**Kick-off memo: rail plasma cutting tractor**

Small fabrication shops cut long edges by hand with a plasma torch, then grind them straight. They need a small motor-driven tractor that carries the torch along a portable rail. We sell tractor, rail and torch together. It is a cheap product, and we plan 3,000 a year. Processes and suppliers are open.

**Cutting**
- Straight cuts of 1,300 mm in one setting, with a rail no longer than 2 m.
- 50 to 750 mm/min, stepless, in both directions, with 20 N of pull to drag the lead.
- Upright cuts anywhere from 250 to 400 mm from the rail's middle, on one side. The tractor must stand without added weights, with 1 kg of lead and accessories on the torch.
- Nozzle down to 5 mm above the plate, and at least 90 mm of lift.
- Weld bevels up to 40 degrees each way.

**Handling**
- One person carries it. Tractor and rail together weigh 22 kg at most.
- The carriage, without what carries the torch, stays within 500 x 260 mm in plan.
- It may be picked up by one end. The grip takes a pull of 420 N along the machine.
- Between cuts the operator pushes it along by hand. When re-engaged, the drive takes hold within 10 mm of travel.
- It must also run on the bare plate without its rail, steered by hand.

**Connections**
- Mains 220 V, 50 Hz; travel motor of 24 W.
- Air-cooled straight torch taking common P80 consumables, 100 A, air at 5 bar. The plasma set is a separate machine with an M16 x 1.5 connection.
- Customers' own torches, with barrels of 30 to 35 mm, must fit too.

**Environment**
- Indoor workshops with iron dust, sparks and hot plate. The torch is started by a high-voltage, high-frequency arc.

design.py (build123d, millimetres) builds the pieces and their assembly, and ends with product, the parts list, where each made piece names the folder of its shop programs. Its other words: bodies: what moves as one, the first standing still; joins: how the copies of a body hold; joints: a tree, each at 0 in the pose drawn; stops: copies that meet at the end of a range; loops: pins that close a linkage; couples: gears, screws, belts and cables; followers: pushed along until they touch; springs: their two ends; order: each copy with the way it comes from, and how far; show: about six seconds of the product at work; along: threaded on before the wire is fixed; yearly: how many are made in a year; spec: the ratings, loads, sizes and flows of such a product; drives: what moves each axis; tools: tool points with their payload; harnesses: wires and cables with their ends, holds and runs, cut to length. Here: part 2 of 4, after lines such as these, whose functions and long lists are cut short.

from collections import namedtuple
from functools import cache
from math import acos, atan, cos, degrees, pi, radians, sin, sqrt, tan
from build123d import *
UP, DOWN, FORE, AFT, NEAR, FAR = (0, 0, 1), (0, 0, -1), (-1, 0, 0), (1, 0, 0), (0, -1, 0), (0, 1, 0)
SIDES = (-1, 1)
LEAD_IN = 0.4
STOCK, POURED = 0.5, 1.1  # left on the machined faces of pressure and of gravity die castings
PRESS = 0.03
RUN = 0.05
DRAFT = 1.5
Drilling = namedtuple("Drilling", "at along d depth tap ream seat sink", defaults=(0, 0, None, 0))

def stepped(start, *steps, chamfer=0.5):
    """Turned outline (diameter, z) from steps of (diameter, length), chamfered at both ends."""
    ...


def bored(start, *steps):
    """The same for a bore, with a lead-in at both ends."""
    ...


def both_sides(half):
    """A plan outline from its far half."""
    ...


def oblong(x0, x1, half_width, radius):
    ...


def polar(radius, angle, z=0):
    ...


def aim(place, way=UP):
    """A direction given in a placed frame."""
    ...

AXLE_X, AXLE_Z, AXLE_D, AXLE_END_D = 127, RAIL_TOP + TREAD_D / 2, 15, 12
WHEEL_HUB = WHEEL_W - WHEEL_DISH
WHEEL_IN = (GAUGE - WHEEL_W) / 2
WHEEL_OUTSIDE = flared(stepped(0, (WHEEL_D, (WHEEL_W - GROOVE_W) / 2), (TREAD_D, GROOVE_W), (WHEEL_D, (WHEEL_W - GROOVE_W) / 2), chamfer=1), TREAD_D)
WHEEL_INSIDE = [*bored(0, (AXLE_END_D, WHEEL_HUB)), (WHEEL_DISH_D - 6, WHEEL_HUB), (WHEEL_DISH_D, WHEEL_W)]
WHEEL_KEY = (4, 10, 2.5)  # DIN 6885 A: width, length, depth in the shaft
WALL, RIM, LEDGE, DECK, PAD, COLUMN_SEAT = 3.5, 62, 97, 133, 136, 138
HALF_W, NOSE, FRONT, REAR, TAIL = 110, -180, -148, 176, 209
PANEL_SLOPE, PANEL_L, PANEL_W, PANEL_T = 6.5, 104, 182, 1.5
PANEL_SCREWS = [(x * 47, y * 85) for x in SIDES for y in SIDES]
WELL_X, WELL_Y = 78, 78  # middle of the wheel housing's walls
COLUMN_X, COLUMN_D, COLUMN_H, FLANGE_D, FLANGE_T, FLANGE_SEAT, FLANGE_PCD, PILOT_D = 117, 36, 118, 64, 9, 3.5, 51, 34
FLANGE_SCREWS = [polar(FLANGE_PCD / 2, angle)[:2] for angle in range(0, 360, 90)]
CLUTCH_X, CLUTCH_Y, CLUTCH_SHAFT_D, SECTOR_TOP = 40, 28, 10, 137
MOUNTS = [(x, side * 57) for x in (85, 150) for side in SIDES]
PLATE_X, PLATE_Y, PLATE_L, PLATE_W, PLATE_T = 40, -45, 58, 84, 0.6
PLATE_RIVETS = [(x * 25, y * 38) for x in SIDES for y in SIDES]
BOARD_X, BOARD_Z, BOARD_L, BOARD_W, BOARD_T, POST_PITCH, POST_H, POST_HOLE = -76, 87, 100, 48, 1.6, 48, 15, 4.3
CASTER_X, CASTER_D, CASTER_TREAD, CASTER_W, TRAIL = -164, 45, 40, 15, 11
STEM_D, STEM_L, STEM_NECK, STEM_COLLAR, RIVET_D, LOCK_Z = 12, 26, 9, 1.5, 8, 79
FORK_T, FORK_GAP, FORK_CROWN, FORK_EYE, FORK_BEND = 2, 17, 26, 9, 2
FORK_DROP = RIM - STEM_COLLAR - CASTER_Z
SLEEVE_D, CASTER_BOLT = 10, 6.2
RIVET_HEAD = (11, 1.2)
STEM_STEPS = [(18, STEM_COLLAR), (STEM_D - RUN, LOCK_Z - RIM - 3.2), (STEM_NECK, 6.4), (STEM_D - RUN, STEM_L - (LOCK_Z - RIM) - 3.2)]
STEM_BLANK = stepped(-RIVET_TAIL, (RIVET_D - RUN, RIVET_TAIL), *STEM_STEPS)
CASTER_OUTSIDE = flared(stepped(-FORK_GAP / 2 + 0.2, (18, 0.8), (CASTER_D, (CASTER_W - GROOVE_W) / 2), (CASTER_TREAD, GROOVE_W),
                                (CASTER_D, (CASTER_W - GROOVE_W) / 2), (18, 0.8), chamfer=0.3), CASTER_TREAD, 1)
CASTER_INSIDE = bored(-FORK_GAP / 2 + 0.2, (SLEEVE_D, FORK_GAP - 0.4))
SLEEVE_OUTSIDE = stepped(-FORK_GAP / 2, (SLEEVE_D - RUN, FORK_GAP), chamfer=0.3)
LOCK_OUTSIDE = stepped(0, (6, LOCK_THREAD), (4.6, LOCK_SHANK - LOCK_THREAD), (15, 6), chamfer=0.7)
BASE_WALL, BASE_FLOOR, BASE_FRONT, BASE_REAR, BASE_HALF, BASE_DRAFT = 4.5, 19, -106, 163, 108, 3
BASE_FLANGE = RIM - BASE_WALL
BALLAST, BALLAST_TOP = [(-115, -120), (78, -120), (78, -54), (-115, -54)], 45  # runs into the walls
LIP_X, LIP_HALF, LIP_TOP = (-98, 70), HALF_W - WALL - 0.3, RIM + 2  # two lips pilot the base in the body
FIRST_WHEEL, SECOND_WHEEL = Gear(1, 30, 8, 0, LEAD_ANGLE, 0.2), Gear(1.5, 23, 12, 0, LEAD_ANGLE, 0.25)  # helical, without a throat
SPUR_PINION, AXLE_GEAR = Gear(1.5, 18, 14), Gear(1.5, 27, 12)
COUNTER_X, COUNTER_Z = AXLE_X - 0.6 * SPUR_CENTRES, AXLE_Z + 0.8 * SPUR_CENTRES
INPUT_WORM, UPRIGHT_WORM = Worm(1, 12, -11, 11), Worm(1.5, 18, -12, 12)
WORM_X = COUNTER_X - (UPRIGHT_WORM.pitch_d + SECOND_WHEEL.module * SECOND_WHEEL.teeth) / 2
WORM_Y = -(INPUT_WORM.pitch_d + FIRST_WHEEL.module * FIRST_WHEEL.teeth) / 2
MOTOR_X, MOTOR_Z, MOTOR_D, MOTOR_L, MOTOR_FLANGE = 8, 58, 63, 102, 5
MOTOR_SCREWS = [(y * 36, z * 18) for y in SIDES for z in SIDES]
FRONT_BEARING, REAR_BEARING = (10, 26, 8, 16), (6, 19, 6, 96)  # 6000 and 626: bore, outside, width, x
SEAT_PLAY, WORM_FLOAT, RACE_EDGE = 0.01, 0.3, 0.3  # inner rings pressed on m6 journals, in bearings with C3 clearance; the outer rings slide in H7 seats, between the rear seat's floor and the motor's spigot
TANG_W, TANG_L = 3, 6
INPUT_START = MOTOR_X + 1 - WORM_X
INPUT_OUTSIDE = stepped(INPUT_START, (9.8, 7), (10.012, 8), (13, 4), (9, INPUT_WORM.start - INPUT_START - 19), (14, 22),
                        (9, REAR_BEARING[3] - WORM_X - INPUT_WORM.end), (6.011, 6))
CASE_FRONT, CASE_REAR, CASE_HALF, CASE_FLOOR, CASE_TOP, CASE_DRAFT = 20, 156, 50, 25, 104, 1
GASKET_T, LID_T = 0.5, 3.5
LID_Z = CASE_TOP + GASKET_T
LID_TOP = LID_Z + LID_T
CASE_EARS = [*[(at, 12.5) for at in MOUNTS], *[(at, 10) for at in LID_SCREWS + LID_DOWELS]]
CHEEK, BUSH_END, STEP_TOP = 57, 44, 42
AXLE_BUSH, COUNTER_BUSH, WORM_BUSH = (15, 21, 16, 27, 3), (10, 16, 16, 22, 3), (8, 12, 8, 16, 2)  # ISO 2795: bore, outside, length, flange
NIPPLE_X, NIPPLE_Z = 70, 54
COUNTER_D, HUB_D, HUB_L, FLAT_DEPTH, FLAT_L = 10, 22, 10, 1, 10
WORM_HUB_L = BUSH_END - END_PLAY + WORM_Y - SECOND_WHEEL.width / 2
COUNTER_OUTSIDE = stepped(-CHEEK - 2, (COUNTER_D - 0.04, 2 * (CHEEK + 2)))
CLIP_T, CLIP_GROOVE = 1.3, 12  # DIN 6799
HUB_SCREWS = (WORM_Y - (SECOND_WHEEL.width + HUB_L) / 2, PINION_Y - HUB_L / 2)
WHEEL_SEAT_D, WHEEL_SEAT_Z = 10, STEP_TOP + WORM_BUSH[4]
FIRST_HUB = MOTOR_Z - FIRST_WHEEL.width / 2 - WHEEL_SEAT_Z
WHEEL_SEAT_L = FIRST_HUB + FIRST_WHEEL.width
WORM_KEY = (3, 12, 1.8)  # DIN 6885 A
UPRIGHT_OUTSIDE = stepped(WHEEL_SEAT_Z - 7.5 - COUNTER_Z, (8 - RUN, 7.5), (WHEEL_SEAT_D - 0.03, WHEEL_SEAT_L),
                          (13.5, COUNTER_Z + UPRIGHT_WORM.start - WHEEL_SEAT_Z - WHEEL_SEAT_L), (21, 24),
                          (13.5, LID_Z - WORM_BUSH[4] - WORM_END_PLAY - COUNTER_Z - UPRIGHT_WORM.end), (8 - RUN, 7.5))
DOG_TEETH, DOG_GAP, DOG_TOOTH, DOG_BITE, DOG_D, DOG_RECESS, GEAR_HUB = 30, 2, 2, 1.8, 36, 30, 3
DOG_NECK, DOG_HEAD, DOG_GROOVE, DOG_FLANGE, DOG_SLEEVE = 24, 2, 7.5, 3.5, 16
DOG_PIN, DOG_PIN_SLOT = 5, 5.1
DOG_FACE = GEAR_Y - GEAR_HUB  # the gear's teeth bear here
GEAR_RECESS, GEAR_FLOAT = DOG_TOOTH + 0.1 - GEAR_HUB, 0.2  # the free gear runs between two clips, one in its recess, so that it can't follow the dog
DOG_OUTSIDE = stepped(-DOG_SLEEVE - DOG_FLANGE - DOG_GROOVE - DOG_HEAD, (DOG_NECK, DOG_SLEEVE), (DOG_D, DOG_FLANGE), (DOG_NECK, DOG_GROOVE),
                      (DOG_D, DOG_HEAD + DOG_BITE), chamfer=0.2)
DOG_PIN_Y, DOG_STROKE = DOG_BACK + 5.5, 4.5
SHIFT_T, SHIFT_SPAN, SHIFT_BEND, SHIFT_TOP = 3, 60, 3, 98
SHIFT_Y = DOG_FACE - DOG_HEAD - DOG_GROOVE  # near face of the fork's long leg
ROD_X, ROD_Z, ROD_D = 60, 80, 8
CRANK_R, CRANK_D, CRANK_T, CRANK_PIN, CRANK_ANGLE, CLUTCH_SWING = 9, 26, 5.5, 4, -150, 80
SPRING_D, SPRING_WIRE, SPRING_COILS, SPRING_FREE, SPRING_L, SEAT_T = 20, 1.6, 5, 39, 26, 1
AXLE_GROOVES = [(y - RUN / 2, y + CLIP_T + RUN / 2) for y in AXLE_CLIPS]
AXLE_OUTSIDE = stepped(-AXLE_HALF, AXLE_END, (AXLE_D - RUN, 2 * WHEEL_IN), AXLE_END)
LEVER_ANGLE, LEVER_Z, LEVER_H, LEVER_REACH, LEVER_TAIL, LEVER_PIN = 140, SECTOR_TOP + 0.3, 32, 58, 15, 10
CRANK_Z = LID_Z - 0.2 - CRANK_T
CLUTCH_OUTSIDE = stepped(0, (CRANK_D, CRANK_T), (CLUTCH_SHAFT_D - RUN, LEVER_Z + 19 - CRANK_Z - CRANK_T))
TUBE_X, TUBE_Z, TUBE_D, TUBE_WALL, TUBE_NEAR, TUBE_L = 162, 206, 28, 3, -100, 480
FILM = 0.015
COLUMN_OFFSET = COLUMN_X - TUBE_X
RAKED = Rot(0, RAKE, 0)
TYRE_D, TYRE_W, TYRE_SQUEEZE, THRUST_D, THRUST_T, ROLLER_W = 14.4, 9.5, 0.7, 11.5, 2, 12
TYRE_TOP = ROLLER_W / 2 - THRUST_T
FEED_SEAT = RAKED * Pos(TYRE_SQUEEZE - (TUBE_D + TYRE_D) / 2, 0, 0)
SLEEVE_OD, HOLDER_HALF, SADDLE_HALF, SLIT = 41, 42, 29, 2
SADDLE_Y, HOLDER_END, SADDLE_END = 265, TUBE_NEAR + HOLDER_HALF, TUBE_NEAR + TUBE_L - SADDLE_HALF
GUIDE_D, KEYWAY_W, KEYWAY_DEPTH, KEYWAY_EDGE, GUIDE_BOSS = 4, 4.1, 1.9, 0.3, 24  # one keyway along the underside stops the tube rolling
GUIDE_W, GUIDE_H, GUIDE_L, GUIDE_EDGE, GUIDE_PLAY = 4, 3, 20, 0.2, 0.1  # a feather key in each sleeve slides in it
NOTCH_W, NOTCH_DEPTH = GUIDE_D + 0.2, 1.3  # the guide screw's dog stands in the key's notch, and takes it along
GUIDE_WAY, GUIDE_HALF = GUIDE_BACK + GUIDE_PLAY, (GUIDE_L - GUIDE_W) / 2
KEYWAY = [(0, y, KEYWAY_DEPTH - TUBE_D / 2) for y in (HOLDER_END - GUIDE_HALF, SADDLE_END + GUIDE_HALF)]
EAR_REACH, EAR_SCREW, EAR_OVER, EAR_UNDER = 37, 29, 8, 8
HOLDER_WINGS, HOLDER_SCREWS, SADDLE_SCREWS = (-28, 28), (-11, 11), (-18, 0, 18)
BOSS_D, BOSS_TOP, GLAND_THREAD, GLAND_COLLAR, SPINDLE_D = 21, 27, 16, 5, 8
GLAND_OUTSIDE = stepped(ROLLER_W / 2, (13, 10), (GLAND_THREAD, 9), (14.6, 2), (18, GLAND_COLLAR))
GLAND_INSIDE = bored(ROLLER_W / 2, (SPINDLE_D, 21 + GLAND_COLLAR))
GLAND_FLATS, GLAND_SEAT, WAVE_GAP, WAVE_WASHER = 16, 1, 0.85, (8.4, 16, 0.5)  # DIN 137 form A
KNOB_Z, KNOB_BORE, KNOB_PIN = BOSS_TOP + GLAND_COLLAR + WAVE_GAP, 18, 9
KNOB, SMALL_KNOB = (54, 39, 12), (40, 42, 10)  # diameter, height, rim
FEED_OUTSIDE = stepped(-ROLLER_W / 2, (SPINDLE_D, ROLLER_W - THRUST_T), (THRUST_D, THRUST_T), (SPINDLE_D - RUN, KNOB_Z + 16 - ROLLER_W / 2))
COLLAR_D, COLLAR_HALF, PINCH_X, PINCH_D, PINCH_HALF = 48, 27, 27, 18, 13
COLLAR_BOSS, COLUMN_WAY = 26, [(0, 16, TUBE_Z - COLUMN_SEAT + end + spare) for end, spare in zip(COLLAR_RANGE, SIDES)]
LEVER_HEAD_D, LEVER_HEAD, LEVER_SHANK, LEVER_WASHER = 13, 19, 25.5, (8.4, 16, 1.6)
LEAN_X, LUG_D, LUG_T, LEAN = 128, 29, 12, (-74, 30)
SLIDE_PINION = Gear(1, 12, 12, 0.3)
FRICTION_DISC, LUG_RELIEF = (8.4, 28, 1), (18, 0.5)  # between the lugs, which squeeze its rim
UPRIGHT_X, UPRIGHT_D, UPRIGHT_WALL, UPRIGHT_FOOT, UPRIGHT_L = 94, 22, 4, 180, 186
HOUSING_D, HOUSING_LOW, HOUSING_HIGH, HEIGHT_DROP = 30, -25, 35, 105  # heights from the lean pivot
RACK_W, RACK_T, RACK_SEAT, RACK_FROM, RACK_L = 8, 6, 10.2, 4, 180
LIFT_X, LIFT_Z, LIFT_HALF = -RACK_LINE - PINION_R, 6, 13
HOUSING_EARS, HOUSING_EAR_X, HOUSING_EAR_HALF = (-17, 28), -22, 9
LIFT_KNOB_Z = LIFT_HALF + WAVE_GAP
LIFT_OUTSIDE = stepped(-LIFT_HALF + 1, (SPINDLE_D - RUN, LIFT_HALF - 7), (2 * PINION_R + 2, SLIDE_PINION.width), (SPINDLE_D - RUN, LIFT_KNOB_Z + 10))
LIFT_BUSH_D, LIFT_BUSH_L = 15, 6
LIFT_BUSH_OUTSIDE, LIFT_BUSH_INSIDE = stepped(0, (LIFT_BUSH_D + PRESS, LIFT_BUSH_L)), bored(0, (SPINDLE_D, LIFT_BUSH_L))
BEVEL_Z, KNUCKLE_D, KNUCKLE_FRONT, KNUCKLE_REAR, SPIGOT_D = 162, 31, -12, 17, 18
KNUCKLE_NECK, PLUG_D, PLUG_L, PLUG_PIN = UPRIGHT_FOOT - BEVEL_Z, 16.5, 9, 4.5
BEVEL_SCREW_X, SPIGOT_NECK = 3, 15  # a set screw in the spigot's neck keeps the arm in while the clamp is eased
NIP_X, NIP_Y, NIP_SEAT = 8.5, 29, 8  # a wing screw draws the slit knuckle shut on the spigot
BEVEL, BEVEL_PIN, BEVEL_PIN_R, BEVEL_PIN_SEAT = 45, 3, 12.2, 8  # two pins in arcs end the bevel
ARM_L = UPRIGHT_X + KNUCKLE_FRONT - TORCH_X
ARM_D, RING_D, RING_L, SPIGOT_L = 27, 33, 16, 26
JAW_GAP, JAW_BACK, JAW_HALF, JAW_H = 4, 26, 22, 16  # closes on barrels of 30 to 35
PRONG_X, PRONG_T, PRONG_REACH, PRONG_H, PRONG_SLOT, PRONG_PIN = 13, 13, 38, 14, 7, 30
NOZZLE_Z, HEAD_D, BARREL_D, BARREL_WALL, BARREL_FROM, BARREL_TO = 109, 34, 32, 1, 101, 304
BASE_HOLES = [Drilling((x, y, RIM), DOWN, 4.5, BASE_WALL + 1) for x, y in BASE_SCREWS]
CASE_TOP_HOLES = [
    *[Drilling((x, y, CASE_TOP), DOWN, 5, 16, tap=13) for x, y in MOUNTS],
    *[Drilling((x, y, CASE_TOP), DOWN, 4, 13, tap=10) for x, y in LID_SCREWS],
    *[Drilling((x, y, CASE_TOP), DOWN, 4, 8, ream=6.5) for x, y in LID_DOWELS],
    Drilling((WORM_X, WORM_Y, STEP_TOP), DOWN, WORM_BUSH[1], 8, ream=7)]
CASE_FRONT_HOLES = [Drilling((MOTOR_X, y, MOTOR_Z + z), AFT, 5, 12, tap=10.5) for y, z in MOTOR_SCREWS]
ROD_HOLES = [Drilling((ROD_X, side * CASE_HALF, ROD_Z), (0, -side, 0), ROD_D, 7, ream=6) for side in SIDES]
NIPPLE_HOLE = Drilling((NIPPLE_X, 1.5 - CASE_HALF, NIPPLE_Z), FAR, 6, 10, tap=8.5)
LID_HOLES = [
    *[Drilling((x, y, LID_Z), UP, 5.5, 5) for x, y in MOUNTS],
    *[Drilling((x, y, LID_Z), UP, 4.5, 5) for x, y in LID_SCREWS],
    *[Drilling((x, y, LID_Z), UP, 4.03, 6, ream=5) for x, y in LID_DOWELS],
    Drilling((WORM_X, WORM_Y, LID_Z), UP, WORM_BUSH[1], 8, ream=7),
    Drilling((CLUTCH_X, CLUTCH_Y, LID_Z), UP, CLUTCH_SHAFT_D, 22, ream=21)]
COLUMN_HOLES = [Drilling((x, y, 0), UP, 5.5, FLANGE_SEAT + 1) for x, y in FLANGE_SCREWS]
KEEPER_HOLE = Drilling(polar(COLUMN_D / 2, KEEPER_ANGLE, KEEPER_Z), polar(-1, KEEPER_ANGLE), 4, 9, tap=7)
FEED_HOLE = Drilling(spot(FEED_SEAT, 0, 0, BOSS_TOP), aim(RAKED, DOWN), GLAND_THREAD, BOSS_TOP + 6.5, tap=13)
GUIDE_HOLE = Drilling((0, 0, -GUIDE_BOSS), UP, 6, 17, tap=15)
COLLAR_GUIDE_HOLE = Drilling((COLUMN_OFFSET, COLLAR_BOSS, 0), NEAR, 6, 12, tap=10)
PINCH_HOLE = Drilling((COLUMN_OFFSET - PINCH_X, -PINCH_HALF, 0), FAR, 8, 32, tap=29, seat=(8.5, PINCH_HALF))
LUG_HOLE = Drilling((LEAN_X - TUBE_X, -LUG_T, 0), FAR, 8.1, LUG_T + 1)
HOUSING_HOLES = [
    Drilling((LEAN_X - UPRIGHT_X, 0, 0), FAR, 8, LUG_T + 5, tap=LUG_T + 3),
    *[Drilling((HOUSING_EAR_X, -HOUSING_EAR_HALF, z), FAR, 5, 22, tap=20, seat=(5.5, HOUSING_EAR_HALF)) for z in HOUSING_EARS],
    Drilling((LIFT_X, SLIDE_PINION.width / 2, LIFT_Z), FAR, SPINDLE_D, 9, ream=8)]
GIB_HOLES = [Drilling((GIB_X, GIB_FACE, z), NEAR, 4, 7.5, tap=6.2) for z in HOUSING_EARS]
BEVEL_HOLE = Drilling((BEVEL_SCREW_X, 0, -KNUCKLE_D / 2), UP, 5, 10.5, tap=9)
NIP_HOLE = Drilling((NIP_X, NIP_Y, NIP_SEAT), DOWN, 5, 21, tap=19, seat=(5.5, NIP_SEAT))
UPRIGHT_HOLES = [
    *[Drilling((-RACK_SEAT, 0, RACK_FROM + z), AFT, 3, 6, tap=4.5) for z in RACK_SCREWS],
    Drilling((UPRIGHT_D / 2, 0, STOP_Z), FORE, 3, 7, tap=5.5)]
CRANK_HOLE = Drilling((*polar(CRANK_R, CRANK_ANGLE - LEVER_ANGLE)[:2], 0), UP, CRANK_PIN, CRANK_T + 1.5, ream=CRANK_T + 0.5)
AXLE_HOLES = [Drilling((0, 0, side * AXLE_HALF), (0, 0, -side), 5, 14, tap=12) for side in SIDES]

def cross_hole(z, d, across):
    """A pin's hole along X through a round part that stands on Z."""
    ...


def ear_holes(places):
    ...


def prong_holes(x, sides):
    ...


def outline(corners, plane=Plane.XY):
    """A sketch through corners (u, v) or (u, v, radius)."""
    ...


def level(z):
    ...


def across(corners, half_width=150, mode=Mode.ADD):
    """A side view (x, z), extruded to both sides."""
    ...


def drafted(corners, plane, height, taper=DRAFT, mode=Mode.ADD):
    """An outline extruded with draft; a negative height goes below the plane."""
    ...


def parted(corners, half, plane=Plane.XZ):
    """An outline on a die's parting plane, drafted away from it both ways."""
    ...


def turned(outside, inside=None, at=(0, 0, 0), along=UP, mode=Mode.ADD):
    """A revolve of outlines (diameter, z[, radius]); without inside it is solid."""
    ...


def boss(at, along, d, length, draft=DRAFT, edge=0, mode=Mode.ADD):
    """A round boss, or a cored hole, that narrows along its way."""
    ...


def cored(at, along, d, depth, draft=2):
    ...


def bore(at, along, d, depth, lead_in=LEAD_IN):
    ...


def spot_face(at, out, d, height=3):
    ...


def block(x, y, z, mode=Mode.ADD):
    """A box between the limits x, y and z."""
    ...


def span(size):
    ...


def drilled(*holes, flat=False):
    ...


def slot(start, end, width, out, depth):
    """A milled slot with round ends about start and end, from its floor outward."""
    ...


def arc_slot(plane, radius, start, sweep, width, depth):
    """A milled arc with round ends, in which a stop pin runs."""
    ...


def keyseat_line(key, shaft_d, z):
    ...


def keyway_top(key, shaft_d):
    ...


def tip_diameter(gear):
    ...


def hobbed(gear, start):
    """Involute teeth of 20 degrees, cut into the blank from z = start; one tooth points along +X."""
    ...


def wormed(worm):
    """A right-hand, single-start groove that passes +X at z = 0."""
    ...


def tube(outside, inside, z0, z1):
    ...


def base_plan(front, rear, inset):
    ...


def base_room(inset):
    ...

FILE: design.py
def base_shape():
    with BuildPart() as base:
        lean = (BASE_FLANGE - BASE_FLOOR) * tan(radians(BASE_DRAFT))
        drafted(base_plan(FRONT + 1, REAR, 0), level(LIP_TOP), BASE_FLOOR - LIP_TOP, BASE_DRAFT)
        across([(FRONT, LIP_TOP), (FRONT, BASE_FLANGE), (BASE_FRONT, BASE_FLANGE, 10), (BASE_FRONT + lean, BASE_FLOOR), (BASE_REAR - lean, BASE_FLOOR),
                (BASE_REAR, BASE_FLANGE, 1.5), (REAR + 1, BASE_FLANGE), (REAR + 1, LIP_TOP)], mode=Mode.INTERSECT)
        fillet(base.faces().sort_by(Axis.Z)[0].edges(), 3)
    return base.part


def base_casting():
    with BuildPart() as room:
        add(base_room(BASE_WALL))
        drafted(BALLAST, level(BASE_FLOOR), BALLAST_TOP - BASE_FLOOR, BASE_DRAFT, Mode.SUBTRACT)
    with BuildPart() as base:
        add(base_shape())
        add(room.part, mode=Mode.SUBTRACT)
        half, floor = AXLE_D / 2 + 2.5, AXLE_Z - AXLE_D / 2 - 2.5
        notch = [(AXLE_X - half - 1, LIP_TOP), (AXLE_X - half, floor, half - 1), (AXLE_X + half, floor, half - 1), (AXLE_X + half + 1, LIP_TOP)]
        across(notch, WELL_Y + 3, Mode.SUBTRACT)
    return base.part


def make_base():
    with BuildPart() as base:
        add(base_casting())
        with BuildSketch(level(RIM)):
            Rectangle(2 * TAIL, 2 * HALF_W)
            add(outline(oblong(*LIP_X, LIP_HALF, 0)), mode=Mode.SUBTRACT)
        extrude(amount=LIP_TOP - RIM, mode=Mode.SUBTRACT)
        drilled(*BASE_HOLES)
    return base.part


def lever_casting():
    with BuildPart() as lever:
        blade = [(-LEVER_TAIL, 3.5, 2), (0, 4.5), (LEVER_REACH, 3, 2)]
        drafted(both_sides(blade), level(8), LEVER_H - 9)
        fillet(lever.faces().sort_by(Axis.Z)[-1].edges(), 1)
        turned([(16.5, 0), (17, 8), (15.8, LEVER_H, 1.5)])
        boss((0, 0, 0), UP, CLUTCH_SHAFT_D - 1, 28, draft=2, mode=Mode.SUBTRACT)
    return lever.part


LEVER_HOLES = [Drilling((0, 8.5, LEVER_PIN), NEAR, 3, 18), Drilling((0, 0, 0), UP, CLUTCH_SHAFT_D, 21.3, ream=21)]


def make_clutch_lever():
    with BuildPart() as lever:
        add(lever_casting())
        drilled(*LEVER_HOLES)
    return lever.part


# Column and slides
COLUMN_OUTSIDE = [(PILOT_D - 1, -2.5), (PILOT_D - RUN, -2), (PILOT_D - RUN, 0), (FLANGE_D, 0), (FLANGE_D, FLANGE_T - 0.5), (FLANGE_D - 1, FLANGE_T),
                  (COLUMN_D - RUN, FLANGE_T, 1), (COLUMN_D - RUN, COLUMN_H - 1.5), (COLUMN_D - 3, COLUMN_H)]
COLUMN_CORE = [(27, -2.5 - STOCK), (25, 40), (28.5, COLUMN_H + STOCK)]


def flange_relief():
    with BuildPart() as relief:
        turned([(FLANGE_D - 5, -STOCK), (FLANGE_D - 6, 4, 1)], [(PILOT_D + 3, -STOCK), (PILOT_D + 4, 4, 1)])
        for x, y in FLANGE_SCREWS:
            boss((x, y, 5), DOWN, 17, 6, draft=4, mode=Mode.SUBTRACT)
    return relief.part


def column_casting():
    with BuildPart() as column:
        turned([(PILOT_D + 0.8, -2.5 - STOCK), (PILOT_D + 1.2, -STOCK), (FLANGE_D + 1.6, -STOCK), (FLANGE_D + 0.8, FLANGE_T + STOCK),
                (COLUMN_D + 3, FLANGE_T + STOCK, 0.8), (COLUMN_D + 0.8, COLUMN_H + STOCK)], COLUMN_CORE)
        add(flange_relief(), mode=Mode.SUBTRACT)
        for x, y in FLANGE_SCREWS:
            boss((x, y, FLANGE_T + STOCK), DOWN, 10, FLANGE_T + STOCK - FLANGE_SEAT, draft=3, mode=Mode.SUBTRACT)
    return column.part


def make_column():
    with BuildPart() as column:
        add(column_casting())
        turned(COLUMN_OUTSIDE, mode=Mode.INTERSECT)
        drilled(*COLUMN_HOLES, KEEPER_HOLE)
        slot(*COLUMN_WAY, GUIDE_D + 0.2, FAR, 4)
    return column.part


def barrel(at, along, d, start, end, edge=1.5):
    """A round body that lies in the parting plane; its ends are coned for draft."""
    cone = d / 2 * tan(radians(DRAFT))
    turned([(0, start - cone), (d, start, edge), (d, end, edge), (0, end + cone)], None, at, along)


def waisted(at, along, d, half):
    """The core of a bore that is drawn from both ends."""
    turned([(d - 2 * POURED, -half), (d - 2 * POURED - 2 * half * tan(radians(DRAFT)), 0), (d - 2 * POURED, half)], None, at, along, Mode.SUBTRACT)


def tube_sleeve(half):
    """What holder and saddle share as cast: sleeve, clamping ears, spindle boss and guide screw boss."""
    end = SLEEVE_OD - 2 * (half - 3) * tan(radians(1))
    rising = [(34, -half), (34.4, 3 - half), (end, 3 - half, 1.5)]
    turned([*rising, (SLEEVE_OD, 0), *[(d, -y, *radius) for d, y, *radius in reversed(rising)]], None, along=FAR)
    ears = [(12, -EAR_UNDER), (EAR_REACH, -EAR_UNDER, 3), (EAR_REACH, EAR_OVER, 3), (12, EAR_OVER)]
    parted(ears, half - 5, Plane(RAKED * Plane.XZ.location))
    barrel(FEED_SEAT.position, aim(RAKED), BOSS_D, -9.5, BOSS_TOP + POURED, 0.8)
    barrel((0, 0, 0), DOWN, 12, 10, GUIDE_BOSS - 0.2, 1)


def sleeve_machining(half, screws):
    for side in SIDES:
        bore((0, side * half, 0), (0, -side, 0), TUBE_D, half + 1)
    block(span(KEYWAY_W), span(2 * half), (-GUIDE_WAY, 0), Mode.SUBTRACT)
    spot_face(FEED_HOLE.at, aim(RAKED), BOSS_D + 1)
    drilled(FEED_HOLE, flat=True)
    for hole in ear_holes(screws):
        spot_face(hole.at, aim(RAKED), 11)
    drilled(GUIDE_HOLE, *ear_holes(screws))
    with Locations(RAKED):
        block((10, EAR_REACH + 1), span(2 * half), span(SLIT), Mode.SUBTRACT)
        block((EAR_REACH - 0.2, EAR_REACH), span(2 * half), span(2 * EAR_OVER), Mode.SUBTRACT)


def holder_casting():
    with BuildPart() as holder:
        tube_sleeve(HOLDER_HALF)
        barrel((COLUMN_OFFSET, 0, 0), UP, COLLAR_D, -COLLAR_HALF, COLLAR_HALF, 2.5)
        parted([(COLUMN_OFFSET + 10, -17), (-4, -17), (-4, 17), (COLUMN_OFFSET + 10, 17)], 12)
        tip, half = COLUMN_OFFSET - PINCH_X - PINCH_D / 2, PINCH_D / 2
        parted([(tip, -half, half - 0.5), (COLUMN_OFFSET - 12, -half), (COLUMN_OFFSET - 12, half), (tip, half, half - 0.5)], PINCH_HALF)
        boss((COLUMN_OFFSET, COLLAR_BOSS - 6, 0), FAR, 13, 6)
        waisted((0, 0, 0), FAR, TUBE_D, HOLDER_HALF)
        waisted((COLUMN_OFFSET, 0, 0), UP, COLUMN_D, COLLAR_HALF + 1)
    return holder.part


def make_cross_holder():
    with BuildPart() as holder:
        add(holder_casting())
        sleeve_machining(HOLDER_HALF, HOLDER_WINGS + HOLDER_SCREWS)
        for side in SIDES:
            bore((COLUMN_OFFSET, 0, side * (COLLAR_HALF + 0.4)), (0, 0, -side), COLUMN_D, COLLAR_HALF + 1, 0.8)
        spot_face(PINCH_HOLE.at, NEAR, LEVER_WASHER[1] + 1, 5)
        drilled(PINCH_HOLE, COLLAR_GUIDE_HOLE)
        block((COLUMN_OFFSET - 40, COLUMN_OFFSET), span(SLIT), span(2 * COLLAR_HALF + 2), Mode.SUBTRACT)
    return holder.part


def lean_lug(x, root, side):
    """Half of the lean pivot: a round lug on one side of the parting plane, tied to its sleeve at root."""
    tip, half = x + (LUG_D / 2 if x > root else -LUG_D / 2), LUG_D / 2
    drafted([(tip, -half, half - 0.2), (root, -half), (root, half), (tip, half, half - 0.2)], Plane.XZ, -side * LUG_T)
    boss((x, 0, 0), (0, -side, 0), LUG_D - 1, POURED, draft=10)


def saddle_casting():
    with BuildPart() as saddle:
        tube_sleeve(SADDLE_HALF)
        lean_lug(LEAN_X - TUBE_X, -8, -1)
        waisted((0, 0, 0), FAR, TUBE_D, SADDLE_HALF)
    return saddle.part


LUG_FACE, LUG_FLOOR = ((LEAN_X - TUBE_X, -FRICTION_DISC[2] - depth, 0) for depth in (0, LUG_RELIEF[1]))


def make_saddle():
    with BuildPart() as saddle:
        add(saddle_casting())
        sleeve_machining(SADDLE_HALF, SADDLE_SCREWS)
        spot_face(LUG_FACE, FAR, LUG_D + 1, SADDLE_HALF)
        spot_face(LUG_FLOOR, FAR, LUG_RELIEF[0])
        drilled(LUG_HOLE)
    return saddle.part


def housing_casting():
    with BuildPart() as housing:
        barrel((0, 0, 0), UP, HOUSING_D, HOUSING_LOW - POURED, HOUSING_HIGH + POURED, 1)
        parted([(-19.5, HOUSING_LOW + 1, 1), (-5, HOUSING_LOW + 1), (-5, HOUSING_HIGH - 1), (-19.5, HOUSING_HIGH - 1, 1)], 7.5)
        for z in HOUSING_EARS:
            tip = HOUSING_EAR_X - 6.5
            parted([(tip, z - 6.5, 6.2), (-6, z - 6.5), (-6, z + 6.5), (tip, z + 6.5, 6.2)], HOUSING_EAR_HALF)
        turned([(BOSS_D - 1.7, -LIFT_HALF, 1), (BOSS_D - 1, 0), (BOSS_D - 1.7, LIFT_HALF + POURED, 1)], None, (LIFT_X, 0, LIFT_Z), FAR)
        lean_lug(LEAN_X - UPRIGHT_X, 6, 1)
        waisted((0, 0, (HOUSING_LOW + HOUSING_HIGH) / 2), UP, UPRIGHT_D, (HOUSING_HIGH - HOUSING_LOW) / 2 + 2)
    return housing.part


RACK_WAY = (RACK_W + 0.16, RACK_SEAT + RACK_T + 0.3)  # closing the slit on the tube takes up 0.12 of this play


def make_height_housing():
    with BuildPart() as housing:
        add(housing_casting())
        for z, out, into in ((HOUSING_HIGH, UP, DOWN), (HOUSING_LOW, DOWN, UP)):
            spot_face((0, 0, z), out, HOUSING_D + 2)
            bore((0, 0, z), into, UPRIGHT_D, 40)
        block((-RACK_WAY[1], 0), span(RACK_WAY[0]), (HOUSING_LOW, HOUSING_HIGH), Mode.SUBTRACT)
        bore((LIFT_X, -LIFT_HALF, LIFT_Z), FAR, LIFT_BUSH_D, LIFT_HALF + SLIDE_PINION.width / 2)
        spot_face((LEAN_X - UPRIGHT_X, 0, 0), NEAR, LUG_D + 1)
        spot_face((LIFT_X, LIFT_HALF, LIFT_Z), FAR, BOSS_D)
        for hole in GIB_HOLES:
            spot_face(hole.at, FAR, 6, 5)
        drilled(*HOUSING_HOLES, *GIB_HOLES)
        block((-40, 0), span(SLIT), (HOUSING_LOW, HOUSING_HIGH), Mode.SUBTRACT)
    return housing.part


def knob_casting(d, height, rim):
    with BuildPart() as knob:
        under = height - rim
        turned([(14.5, 0), (16.2, height - 3.5, 2), (d - 9, height - 3.5, 2), (d - 8, under), (d, under), (d - 0.8, height - 1, 1.5), (0, height)])
        for flute in range(8):
            boss(polar(d / 2 + 11.5, 45 * (flute + 0.5), height), DOWN, 26.6, rim + 1, draft=2, mode=Mode.SUBTRACT)
        block((d / 2 - 0.15, d), span(d), (0, height), Mode.SUBTRACT)  # land for the gate
        boss((0, 0, 0), UP, SPINDLE_D - 1, height - 8, draft=2, mode=Mode.SUBTRACT)
    return knob.part


KNOB_HOLES = [cross_hole(KNOB_PIN, 3, 15), Drilling((0, 0, 0), UP, SPINDLE_D, KNOB_BORE + 0.3, ream=KNOB_BORE)]


def make_knob(size=KNOB):
    with BuildPart() as knob:
        add(knob_casting(*size))
        drilled(*KNOB_HOLES)
    return knob.part


def make_small_knob():
    return make_knob(SMALL_KNOB)


def knuckle_ears():
    with BuildPart() as ears:
        drafted(oblong(KNUCKLE_FRONT, KNUCKLE_REAR + 3, NIP_SEAT + 2, 0), Plane.XZ, -NIP_Y - 8)
        plan = [(KNUCKLE_FRONT + 3, 0), (KNUCKLE_REAR - 0.5, 0), (NIP_X + 7, NIP_Y + 7, 6.5), (NIP_X - 6, NIP_Y + 7, 6.5)]
        extrude(outline(plan), NIP_SEAT + 3, both=True, mode=Mode.INTERSECT)
    return ears.part


def knuckle_casting():
    with BuildPart() as knuckle:
        barrel((0, 0, 0), AFT, KNUCKLE_D, KNUCKLE_FRONT - POURED, KNUCKLE_REAR)
        barrel((0, 0, 0), UP, UPRIGHT_D + 1, 5, KNUCKLE_NECK + POURED, 0.5)
        barrel((0, 0, 0), UP, PLUG_D + 2 * POURED, 5, KNUCKLE_NECK + PLUG_L - 0.3, 1.5)
        add(knuckle_ears())
        waisted(((KNUCKLE_FRONT + KNUCKLE_REAR) / 2, 0, 0), AFT, SPIGOT_D, (KNUCKLE_REAR - KNUCKLE_FRONT) / 2 + 2)
        boss((0, 0, KNUCKLE_NECK + PLUG_L), DOWN, 10, 14, draft=3, mode=Mode.SUBTRACT)
    return knuckle.part


PLUG_HOLE = Drilling((0, PLUG_D / 2 + 0.1, KNUCKLE_NECK + PLUG_PIN), NEAR, 3, PLUG_D + 1)
BEVEL_WAYS = [(Plane.YZ.offset(KNUCKLE_FRONT), BEVEL_PIN_R, side * 90 - BEVEL, 2 * BEVEL, BEVEL_PIN + 0.2, 4.5) for side in SIDES]


def make_knuckle():
    with BuildPart() as knuckle:
        add(knuckle_casting())
        spot_face((KNUCKLE_FRONT, 0, 0), FORE, 50)
        bore((KNUCKLE_FRONT, 0, 0), AFT, SPIGOT_D, 35)
        top = KNUCKLE_NECK + PLUG_L
        turned([(40, KNUCKLE_NECK), (40, top)], [(PLUG_D + PRESS, KNUCKLE_NECK), (PLUG_D + PRESS, top)], mode=Mode.SUBTRACT)
        spot_face(NIP_HOLE.at, UP, 11)
        drilled(BEVEL_HOLE, PLUG_HOLE, NIP_HOLE)
        block((KNUCKLE_FRONT, KNUCKLE_REAR + 1), (0, NIP_Y + 8), span(SLIT), Mode.SUBTRACT)
        for way in BEVEL_WAYS:
            arc_slot(*way)
    return knuckle.part


def jaw(way):
    """One half of the torch clamp as cast, with a prong at each side; way is 1 behind the torch, -1 before it."""
    parted([(way * x, *rest) for x, *rest in both_sides([(JAW_GAP, JAW_HALF, 1.5), (JAW_BACK, JAW_HALF - 4, 4)])], JAW_H, Plane.XY)
    parted(oblong(way * PRONG_X - PRONG_T / 2, way * PRONG_X + PRONG_T / 2, PRONG_REACH, 2), PRONG_H, Plane.XY)


def jaw_machining():
    bore((0, 0, JAW_H), DOWN, HEAD_D, 2 * JAW_H, 0)
    for side in SIDES:
        block(span(2 * JAW_BACK), (side * (JAW_HALF + 0.5), side * PRONG_REACH), span(PRONG_SLOT), Mode.SUBTRACT)


def arm_casting():
    with BuildPart() as arm:
        jaw(1)
        barrel((0, 0, 0), AFT, ARM_D, JAW_BACK - 4, ARM_L - 4)
        barrel((0, 0, 0), AFT, RING_D, ARM_L - RING_L, ARM_L + POURED)
        barrel((0, 0, 0), AFT, SPIGOT_D + 2 * POURED, ARM_L - 4, ARM_L + SPIGOT_L)
        waisted((0, 0, 0), UP, HEAD_D, JAW_H)
        boss((ARM_L + SPIGOT_L + 1, 0, 0), FORE, 11.5, 42, draft=2.5, mode=Mode.SUBTRACT)
    return arm.part


ARM_PIN_HOLES, JAW_PIN_HOLES = prong_holes(PRONG_X, SIDES), prong_holes(-PRONG_X, [1])
BEVEL_PIN_HOLES = [Drilling((ARM_L, 0, side * BEVEL_PIN_R), FORE, BEVEL_PIN, BEVEL_PIN_SEAT + 1.5, ream=BEVEL_PIN_SEAT + 0.5) for side in SIDES]
SPIGOT_GROOVE = (ARM_L + BEVEL_SCREW_X - KNUCKLE_FRONT - 2.6, ARM_L + BEVEL_SCREW_X - KNUCKLE_FRONT + 2.6)


def make_clamp_arm():
    with BuildPart() as arm:
        add(arm_casting())
        jaw_machining()
        d, end = SPIGOT_D - RUN, ARM_L + SPIGOT_L + 1
        spigot = [(d, ARM_L), (d, SPIGOT_GROOVE[0]), *[(SPIGOT_NECK, x) for x in SPIGOT_GROOVE], (d, SPIGOT_GROOVE[1]), (d, end)]
        turned([(40, ARM_L), (40, end)], spigot, along=AFT, mode=Mode.SUBTRACT)
        drilled(*ARM_PIN_HOLES, *BEVEL_PIN_HOLES)
    return arm.part


def jaw_casting():
    with BuildPart() as cap:
        jaw(-1)
        waisted((0, 0, 0), UP, HEAD_D, JAW_H)
    return cap.part


def make_clamp_jaw():
    with BuildPart() as cap:
        add(jaw_casting())
        jaw_machining()
        drilled(*JAW_PIN_HOLES)
    return cap.part


# Gearbox
def case_plan(inset):
    return oblong(CASE_FRONT + inset, CASE_REAR - inset, CASE_HALF - inset, 7 - inset)


def case_ear(at, d):
    """Plan of a screw's ear, from the middle of the wall outward."""
    x, y, r = *at, d / 2
    if x > CASE_REAR:
        return [(CASE_REAR - 2, y - r), (x + r, y - r, r - 0.2), (x + r, y + r, r - 0.2), (CASE_REAR - 2, y + r)]
    side = 1 if y > 0 else -1
    return [(x - r, side * (CASE_HALF - 3)), (x - r, y + side * r, r - 0.2), (x + r, y + side * r, r - 0.2), (x + r, side * (CASE_HALF - 3))]


def case_room(inset):
    with BuildPart() as room:
        drafted(case_plan(inset), level(CASE_TOP + STOCK), CASE_FLOOR + inset - CASE_TOP - STOCK, CASE_DRAFT)
        fillet(room.edges().group_by(Axis.Z)[0], 4.5 - inset)
    return room.part


def case_casting():
    with BuildPart() as case:
        add(case_room(0))
        for at, d in CASE_EARS:
            drafted(case_ear(at, d), level(CASE_TOP + STOCK), -20 if d > 10 else -17)
        for side in SIDES:
            for x, z, bush in ((AXLE_X, AXLE_Z, AXLE_BUSH), (COUNTER_X, COUNTER_Z, COUNTER_BUSH)):
                boss((x, side * (CASE_HALF - 3), z), (0, side, 0), bush[1] + 9, CHEEK + STOCK - CASE_HALF + 3)
        pad = CASE_FRONT + 3 - MOTOR_X + STOCK
        boss((CASE_FRONT + 3, 0, MOTOR_Z), FORE, FRONT_BEARING[1] + 9, pad)
        for y, z in MOTOR_SCREWS:
            boss((CASE_FRONT + 3, y, MOTOR_Z + z), FORE, 12, pad)
        add(case_room(WALL), mode=Mode.SUBTRACT)
        boss((WORM_X, WORM_Y, CASE_FLOOR + 1), UP, WORM_BUSH[1] + 9, STEP_TOP + STOCK - CASE_FLOOR - 1, draft=2)
        boss((WORM_X, WORM_Y, STEP_TOP + STOCK), DOWN, WORM_BUSH[1] - 1.5, 13, draft=3, mode=Mode.SUBTRACT)
        drafted(oblong(REAR_BEARING[3] - 1, REAR_BEARING[3] + 8, 13, 2), level(CASE_FLOOR + 1), MOTOR_Z + 12.5 - CASE_FLOOR - 1, 1)
        pad = [(x, y + WALL + 0.8 - CASE_HALF, radius) for x, y, radius in oblong(NIPPLE_X - 7, NIPPLE_X + 7, 2.8, 1.5)]
        drafted(pad, level(CASE_FLOOR + WALL - 0.1), NIPPLE_Z + 7 - CASE_FLOOR - WALL, 1)
        for (x, y), d in CASE_EARS:
            cored((x, y, CASE_TOP + STOCK), DOWN, 0.3 * d, 1.35 * d)
        for y, z in MOTOR_SCREWS:
            cored((MOTOR_X - STOCK, y, MOTOR_Z + z), AFT, 3.8, 12)
        boss((MOTOR_X - 1, 0, MOTOR_Z), AFT, FRONT_BEARING[1] - 1, 19, mode=Mode.SUBTRACT)
        for side in SIDES:
            for x, z, bush in ((AXLE_X, AXLE_Z, AXLE_BUSH), (COUNTER_X, COUNTER_Z, COUNTER_BUSH)):
                boss((x, side * (CHEEK + 1), z), (0, -side, 0), bush[1] - 1, 14, draft=2, mode=Mode.SUBTRACT)
    return case.part


def make_gear_case():
    with BuildPart() as case:
        add(case_casting())
        block((0, TAIL), span(200), (CASE_TOP, DECK), Mode.SUBTRACT)
        block((0, MOTOR_X), span(200), (0, DECK), Mode.SUBTRACT)
        spot_face((WORM_X, WORM_Y, STEP_TOP), UP, 22)
        bore((MOTOR_X, 0, MOTOR_Z), AFT, FRONT_BEARING[1] + SEAT_PLAY, 20)
        spot_face((REAR_BEARING[3], 0, MOTOR_Z), FORE, 22)
        bore((REAR_BEARING[3], 0, MOTOR_Z), AFT, REAR_BEARING[1] + SEAT_PLAY, REAR_BEARING[2] + WORM_FLOAT)
        bore((REAR_BEARING[3], 0, MOTOR_Z), AFT, 14, 13, 0)
        for side in SIDES:
            for x, z, bush in ((AXLE_X, AXLE_Z, AXLE_BUSH), (COUNTER_X, COUNTER_Z, COUNTER_BUSH)):
                spot_face((x, side * CHEEK, z), (0, side, 0), bush[1] + 10)
                bore((x, side * CHEEK, z), (0, -side, 0), bush[1], 14)
        spot_face(NIPPLE_HOLE.at, NEAR, 10)
        drilled(*CASE_TOP_HOLES, *CASE_FRONT_HOLES, *ROD_HOLES, NIPPLE_HOLE)
    return case.part


def lid_casting():
    with BuildPart() as lid:
        for plan in (case_plan(0), *[case_ear(at, d) for at, d in CASE_EARS]):
            drafted(plan, level(LID_Z - STOCK), LID_T + STOCK, 3)
        boss((WORM_X, WORM_Y, LID_TOP - 1), UP, WORM_BUSH[1] + 8, 11.5, draft=3, edge=2)
        boss((CLUTCH_X, CLUTCH_Y, LID_TOP - 1), UP, CLUTCH_SHAFT_D + 9, 17, draft=3, edge=1)
        boss((CLUTCH_X, CLUTCH_Y, LID_TOP - 1), UP, CRANK_D + 3, 3.5, draft=10, edge=1)
        boss((WORM_X, WORM_Y, LID_Z - STOCK), UP, WORM_BUSH[1] - 1.5, 8, draft=3, mode=Mode.SUBTRACT)
        boss((CLUTCH_X, CLUTCH_Y, LID_Z - STOCK), UP, CLUTCH_SHAFT_D - 1.2, 17, draft=2, mode=Mode.SUBTRACT)
    return lid.part


STOP_WAY_W = 5.4
STOP_INSET = degrees((STOP_WAY_W - CRANK_PIN - 0.1) / 2 / CRANK_R)
CLUTCH_WAY = (Plane((CLUTCH_X, CLUTCH_Y, LID_Z), AFT, UP), CRANK_R, CRANK_ANGLE + STOP_INSET, CLUTCH_SWING - 2 * STOP_INSET, STOP_WAY_W, 3.3)


def make_gear_lid():
    with BuildPart() as lid:
        add(lid_casting())
        block((0, TAIL), span(200), (0, LID_Z), Mode.SUBTRACT)
        drilled(*LID_HOLES)
        arc_slot(*CLUTCH_WAY)
    return lid.part


def make_gasket():
    with BuildPart() as gasket:
        for plan in (case_plan(0), *[case_ear(at, d + 1.5) for at, d in CASE_EARS]):
            extrude(outline(plan), GASKET_T)
        extrude(outline(case_plan(WALL)), GASKET_T, mode=Mode.SUBTRACT)
        for at, d in CASE_EARS:
            with Locations(at):
                Hole(2.75 if at in MOUNTS else 2.25)
    return gasket.part


def make_input_worm():
    with BuildPart() as worm:
        turned(INPUT_OUTSIDE)
        wormed(INPUT_WORM)
        block(span(12), span(TANG_W + 0.1), (INPUT_START, INPUT_START + TANG_L), Mode.SUBTRACT)
    return worm.part


WORM_KEY_Z = WHEEL_SEAT_Z + WHEEL_SEAT_L / 2 - COUNTER_Z

def make_upright_worm():
    with BuildPart() as worm:
        turned(UPRIGHT_OUTSIDE)
        wormed(UPRIGHT_WORM)
        slot(*keyseat_line(WORM_KEY, WHEEL_SEAT_D, WORM_KEY_Z), WORM_KEY[0], AFT, 4)
    return worm.part


def gear_blank(gear, hub_d, hub_l, bore_d):
    """Outside and inside of a wheel whose teeth start at z = 0, with its hub below."""
    return stepped(-hub_l, (hub_d, hub_l), (tip_diameter(gear), gear.width), chamfer=0.4), bored(-hub_l, (bore_d, hub_l + gear.width))


def face_teeth(floor, height, start):
    """The radial gaps of a dog clutch, the first at the angle start."""
    with BuildSketch(level(floor)) as gaps:
        with PolarLocations((DOG_D + DOG_RECESS) / 4, DOG_TEETH, start):
            Rectangle(DOG_D - DOG_RECESS, DOG_GAP)
    extrude(gaps.sketch, height, mode=Mode.SUBTRACT)


FIRST_BLANK = gear_blank(FIRST_WHEEL, 18, FIRST_HUB, WHEEL_SEAT_D)
SECOND_BLANK = gear_blank(SECOND_WHEEL, HUB_D, WORM_HUB_L, COUNTER_D)
SPUR_BLANK = gear_blank(SPUR_PINION, HUB_D, HUB_L, COUNTER_D)
AXLE_GEAR_BLANK = (stepped(-GEAR_HUB, (DOG_D, GEAR_HUB), (tip_diameter(AXLE_GEAR), AXLE_GEAR.width), chamfer=0.2),
                   [(DOG_RECESS, -GEAR_HUB), (DOG_RECESS, GEAR_RECESS), *bored(GEAR_RECESS, (AXLE_D, AXLE_GEAR.width - GEAR_RECESS))])
HUB_HOLE = Drilling((HUB_D / 2, 0, -HUB_L / 2), FORE, 6, HUB_D / 2, tap=HUB_D / 2 - 1.5)
FLAT_X = COUNTER_D / 2 - FLAT_DEPTH


def make_first_worm_wheel():
    with BuildPart() as wheel:
        turned(*FIRST_BLANK)
        hobbed(FIRST_WHEEL, 0)
        block((0, keyway_top(WORM_KEY, WHEEL_SEAT_D)), span(WORM_KEY[0]), span(60), Mode.SUBTRACT)
    return wheel.part


def make_second_worm_wheel():
    with BuildPart() as wheel:
        turned(*SECOND_BLANK)
        hobbed(SECOND_WHEEL, 0)
        drilled(HUB_HOLE)
    return wheel.part


def make_spur_pinion():
    with BuildPart() as pinion:
        turned(*SPUR_BLANK)
        hobbed(SPUR_PINION, 0)
        drilled(HUB_HOLE)
    return pinion.part


def make_countershaft():
    with BuildPart() as shaft:
        turned(COUNTER_OUTSIDE)
        for y in HUB_SCREWS:
            block((FLAT_X, COUNTER_D), span(COUNTER_D), (y - FLAT_L / 2, y + FLAT_L / 2), Mode.SUBTRACT)
    return shaft.part


def make_axle_gear():
    with BuildPart() as gear:
        turned(*AXLE_GEAR_BLANK)
        hobbed(AXLE_GEAR, 0)
        face_teeth(-GEAR_HUB, DOG_TOOTH, 0)
    return gear.part


WHEEL_KEY_Y = WHEEL_IN + WHEEL_HUB / 2
DOG_PIN_HOLE = Drilling((AXLE_D / 2, 0, DOG_PIN_Y), FORE, DOG_PIN, AXLE_D + 2, ream=AXLE_D + 1)


def make_axle():
    with BuildPart() as axle:
        turned(AXLE_OUTSIDE)
        for groove in AXLE_GROOVES:
            turned([(AXLE_D, y) for y in groove], [(CLIP_GROOVE, y) for y in groove], mode=Mode.SUBTRACT)
        drilled(*AXLE_HOLES, DOG_PIN_HOLE)
        for side in SIDES:
            slot(*keyseat_line(WHEEL_KEY, AXLE_END_D, side * WHEEL_KEY_Y), WHEEL_KEY[0], AFT, 4)
    return axle.part


def make_drive_wheel():
    with BuildPart() as wheel:  # the rims are knurled, for running on the bare plate
        turned(WHEEL_OUTSIDE, WHEEL_INSIDE)
        block((0, keyway_top(WHEEL_KEY, AXLE_END_D)), span(WHEEL_KEY[0]), (0, WHEEL_HUB), Mode.SUBTRACT)
    return wheel.part


# Clutch
DOG_INSIDE = [*bored(DOG_OUTSIDE[0][1], (AXLE_D, -0.3 - DOG_OUTSIDE[0][1])), (DOG_RECESS, -0.3), (DOG_RECESS, DOG_BITE)]
DOG_PIN_WAY = (DOG_PIN_Y - DOG_FACE - 0.5, DOG_PIN_Y - DOG_FACE + DOG_STROKE)


def make_clutch_dog():
    with BuildPart() as dog:
        turned(DOG_OUTSIDE, DOG_INSIDE)
        face_teeth(0, DOG_BITE, 180 / DOG_TEETH)
        slot(*[(-DOG_D / 2, 0, z) for z in DOG_PIN_WAY], DOG_PIN_SLOT, AFT, DOG_D)
    return dog.part


def make_clutch_spring():
    with BuildPart() as spring:
        tube(SPRING_D, SPRING_D - 2 * SPRING_WIRE, 0, SPRING_L)
    return spring.part


def channel(half_span, thickness, radius, width, depth):
    """The web and both bends of a sheet U that opens downward; its top lies at z = 0."""
    inner = half_span - thickness
    section = [(-half_span, -depth), (-half_span, 0, radius + thickness), (half_span, 0, radius + thickness), (half_span, -depth),
               (inner, -depth), (inner, -thickness, radius), (-inner, -thickness, radius), (-inner, -depth)]
    extrude(outline(section, Plane.YZ), width / 2, both=True)


# The fork's origin is the middle of its web's top, over the rod.
SHIFT_SEAT = Pos(ROD_X, SHIFT_Y + SHIFT_T - SHIFT_SPAN / 2, SHIFT_TOP)
SHIFT_W, SHIFT_ROOT = 16, SHIFT_T + SHIFT_BEND + 1
SHIFT_EYE, SHIFT_JAW = (0, ROD_Z - SHIFT_TOP), (AXLE_X - ROD_X, AXLE_Z - SHIFT_TOP)
SHORT_LEG = [(-SHIFT_W / 2, -SHIFT_ROOT), (-SHIFT_W / 2, SHIFT_EYE[1] - 9, 6), (SHIFT_W / 2, SHIFT_EYE[1] - 9, 6), (SHIFT_W / 2, -SHIFT_ROOT)]
PRONG = [(-22, 8, 6), (-10, 19, 6), (5, 19, 2), (5, DOG_NECK / 2 + 0.5, 2), (-DOG_NECK / 2 - 0.5, DOG_NECK / 2 + 0.5, 12)]
LONG_LEG = [(-SHIFT_W / 2, -SHIFT_ROOT), (SHIFT_W / 2, -SHIFT_ROOT), (SHIFT_W / 2, SHIFT_JAW[1] + 8, 10),
            *[(SHIFT_JAW[0] + u, SHIFT_JAW[1] + v, radius) for u, v, radius in both_sides(PRONG)], (-SHIFT_W / 2, SHIFT_JAW[1] - 8, 20)]
CRANK_WAY = [(CLUTCH_X - ROD_X + polar(CRANK_R, CRANK_ANGLE + turn)[0] + spare, CLUTCH_Y - SHIFT_SEAT.position.Y + polar(CRANK_R, CRANK_ANGLE)[1])
             for turn, spare in ((0, -0.4), (CLUTCH_SWING, 0.4))]
WEB_FLAT = SHIFT_SPAN / 2 - SHIFT_ROOT - 2
TONGUE = [(0, -6), (-20, -6, 6), (-34, 8, 6), (-34, CRANK_WAY[0][1] + 7, 3), (-11, CRANK_WAY[0][1] + 7, 3), (-11, WEB_FLAT, 1.5), (0, WEB_FLAT)]
SHIFT_HOLES = [Drilling((0, side * SHIFT_SPAN / 2, SHIFT_EYE[1]), (0, -side, 0), ROD_D + 0.15, SHIFT_T + 1) for side in SIDES]


def make_clutch_fork():
    with BuildPart() as fork:
        channel(SHIFT_SPAN / 2, SHIFT_T, SHIFT_BEND, SHIFT_W, SHIFT_ROOT)
        extrude(outline(LONG_LEG, Plane.XZ.offset(-SHIFT_SPAN / 2)), SHIFT_T)
        extrude(outline(SHORT_LEG, Plane.XZ.offset(SHIFT_SPAN / 2)), -SHIFT_T)
        extrude(outline(TONGUE), -SHIFT_T)
        slot(*[(x, y, -SHIFT_T) for x, y in CRANK_WAY], CRANK_PIN + 0.2, UP, SHIFT_T)
        drilled(*SHIFT_HOLES)
    return fork.part


CLUTCH_PIN_HOLE = Drilling((0, CLUTCH_SHAFT_D / 2, LEVER_Z + LEVER_PIN - CRANK_Z), NEAR, 3, CLUTCH_SHAFT_D + 1)


def make_clutch_shaft():
    with BuildPart() as shaft:
        turned(CLUTCH_OUTSIDE)
        drilled(CRANK_HOLE, CLUTCH_PIN_HOLE)
    return shaft.part


# Casters
FORK_ROOT = FORK_T + FORK_BEND + 1
FORK_LEG = [(-FORK_CROWN / 2, -FORK_ROOT), (-FORK_CROWN / 2, -14, 10), (TRAIL - 2, -FORK_DROP - FORK_EYE - 2, 8), (TRAIL + FORK_EYE + 2, -FORK_DROP - 4, 8), (FORK_CROWN / 2, -FORK_ROOT)]
FORK_HOLE = Drilling((0, 0, 0), DOWN, RIVET_D, FORK_T + 1)


def make_caster_fork():
    with BuildPart() as fork:
        channel(FORK_GAP / 2 + FORK_T, FORK_T, FORK_BEND, FORK_CROWN, FORK_ROOT)
        for side in SIDES:
            extrude(outline(FORK_LEG, Plane.XZ.offset(side * FORK_GAP / 2)), side * FORK_T)
        with Locations(Plane.XZ), Locations((TRAIL, -FORK_DROP)):
            Hole(CASTER_BOLT / 2)
        drilled(FORK_HOLE)
    return fork.part


def stem_blank():
    with BuildPart() as stem:
        turned(STEM_BLANK)
    return stem.part


def make_caster_stem():
    with BuildPart() as stem:
        turned(stepped(-FORK_T - RIVET_HEAD[1], RIVET_HEAD, (RIVET_D - RUN, FORK_T), *STEM_STEPS))
    return stem.part


def make_caster_wheel():
    with BuildPart() as wheel:
        turned(CASTER_OUTSIDE, CASTER_INSIDE)
    return wheel.part


SLEEVE_INSIDE = [(CASTER_BOLT, z) for z in span(FORK_GAP)]


def make_caster_sleeve():
    with BuildPart() as sleeve:
        turned(SLEEVE_OUTSIDE, SLEEVE_INSIDE)
    return sleeve.part


def make_caster_lock():
    with BuildPart() as screw:
        turned(LOCK_OUTSIDE)
    return screw.part


# Panel: place of each control, and its hole
TOGGLE, LAMP, DIAL, FUSE, INLET = ((-26, 50), 12.2), ((12, 48), 10.2), ((-4, 2), 10.2), ((22, -36), 12.2), ((-22, -58), 20.2)
INLET_SCREWS = [polar(15, angle)[:2] for angle in (45, 165, 285)]
EARTH_STUD, STUD_WASHER = polar(15, 105)[:2], (3.2, 6, 0.4)  # clinched into bare metal, flush under the inlet's flange
TICKS, TICK_FROM, TICK_TO, TICK_W, TICK_DEPTH, DIAL_SWEEP = 11, 16, 21, 0.15, 0.3, 300


def make_panel():
    with BuildPart() as panel:
        with BuildSketch():
            RectangleRounded(PANEL_L, PANEL_W, 3)
            for at, d in (TOGGLE, LAMP, DIAL, FUSE, INLET):
                with Locations(at):
                    Circle(d / 2, mode=Mode.SUBTRACT)
            with Locations(*PANEL_SCREWS, *[Vector(INLET[0]) + Vector(at) for at in INLET_SCREWS]):
                Circle(1.7, mode=Mode.SUBTRACT)
            with Locations(Vector(INLET[0]) + Vector(EARTH_STUD)):
                Circle(1.5, mode=Mode.SUBTRACT)
        extrude(amount=PANEL_T)
        with BuildSketch(level(PANEL_T)):
            with Locations(DIAL[0]), PolarLocations((TICK_FROM + TICK_TO) / 2, TICKS, -DIAL_SWEEP / 2, DIAL_SWEEP, endpoint=True):
                Rectangle(TICK_TO - TICK_FROM, TICK_W)
        extrude(amount=-TICK_DEPTH, mode=Mode.SUBTRACT)
    return panel.part


def make_data_plate():
    with BuildPart() as plate:
        with BuildSketch():
            RectangleRounded(PLATE_L, PLATE_W, 2)
            with Locations(*PLATE_RIVETS):
                Circle(1.15, mode=Mode.SUBTRACT)
        extrude(amount=PLATE_T)
    return plate.part


def make_speed_board():
    with BuildPart() as board:
        with BuildSketch():
            Rectangle(BOARD_L, BOARD_W)
            with GridLocations(POST_PITCH, 0, 2, 1):
                Circle(POST_HOLE / 2, mode=Mode.SUBTRACT)
        extrude(amount=BOARD_T)
    return board.part


# Tubes, rollers, rack and pinion
TUBE_BORE = TUBE_D - 2 * TUBE_WALL
TUBE_OUTSIDE, TUBE_INSIDE = stepped(TUBE_NEAR, (TUBE_D - RUN - 2 * FILM, TUBE_L)), bored(TUBE_NEAR, (TUBE_BORE, TUBE_L))


KEYWAY_MOUTH = sqrt(TUBE_D ** 2 - KEYWAY_W ** 2) / 2


def make_cross_tube():
    with BuildPart() as cross:
        turned(TUBE_OUTSIDE, TUBE_INSIDE, along=FAR)
        slot(*KEYWAY, KEYWAY_W, DOWN, 4)
        with BuildSketch(Plane((0, (HOLDER_END + SADDLE_END) / 2, KEYWAY_EDGE - KEYWAY_MOUTH), x_dir=FAR, z_dir=DOWN)):
            SlotCenterToCenter(SADDLE_END - HOLDER_END + 2 * GUIDE_HALF, KEYWAY_W)
        extrude(amount=1, taper=-45, mode=Mode.SUBTRACT)
    return cross.part


def make_guide_key():
    with BuildPart() as key:
        with BuildSketch():
            SlotOverall(GUIDE_L, GUIDE_W, rotation=90)
        extrude(amount=GUIDE_H)
        chamfer(key.edges().group_by(Axis.Z)[-1], GUIDE_EDGE)
        block(span(GUIDE_W), span(NOTCH_W), (0, NOTCH_DEPTH), Mode.SUBTRACT)
    return key.part


FEED_PIN_HOLE, LIFT_PIN_HOLE = (cross_hole(z + KNOB_PIN, 3, SPINDLE_D) for z in (KNOB_Z, LIFT_KNOB_Z))


def make_feed_spindle():
    with BuildPart() as spindle:  # knurled under the tyre
        turned(FEED_OUTSIDE)
        drilled(FEED_PIN_HOLE)
    return spindle.part


def make_feed_tyre():
    with BuildPart() as tyre:  # 90 Shore A, vulcanised onto the spindle
        tube(TYRE_D, SPINDLE_D, TYRE_TOP - TYRE_W, TYRE_TOP)
        chamfer(tyre.edges().group_by(Axis.Z)[0].sort_by(SortBy.LENGTH)[-1], 1)
    return tyre.part


def make_lift_pinion():
    with BuildPart() as pinion:
        turned(LIFT_OUTSIDE)
        hobbed(SLIDE_PINION, -SLIDE_PINION.width / 2)
        drilled(LIFT_PIN_HOLE)
    return pinion.part


def make_gland():
    with BuildPart() as gland:
        turned(GLAND_OUTSIDE, GLAND_INSIDE)
        with PolarLocations(0, 6):
            block(span(20), (GLAND_FLATS / 2, 10), (BOSS_TOP + GLAND_SEAT, BOSS_TOP + GLAND_COLLAR), Mode.SUBTRACT)
    return gland.part


def make_lift_bush():
    with BuildPart() as bush:
        turned(LIFT_BUSH_OUTSIDE, LIFT_BUSH_INSIDE)
    return bush.part


UPRIGHT_BORE = UPRIGHT_D - 2 * UPRIGHT_WALL
UPRIGHT_INSIDE = [(PLUG_D + 2 * LEAD_IN, 0), (PLUG_D, LEAD_IN), (PLUG_D, PLUG_L + 1), (UPRIGHT_BORE, PLUG_L + 1.5), *bored(0, (UPRIGHT_BORE, UPRIGHT_L))[2:]]
FOOT_PIN_HOLE = Drilling((0, UPRIGHT_D / 2, PLUG_PIN), NEAR, 3, UPRIGHT_D + 1)


def make_upright():
    with BuildPart() as upright:
        turned(stepped(0, (UPRIGHT_D - RUN, UPRIGHT_L)), UPRIGHT_INSIDE)
        block((-UPRIGHT_D, -RACK_SEAT), span(UPRIGHT_D), (0, UPRIGHT_L), Mode.SUBTRACT)
        drilled(*UPRIGHT_HOLES, FOOT_PIN_HOLE)
    return upright.part
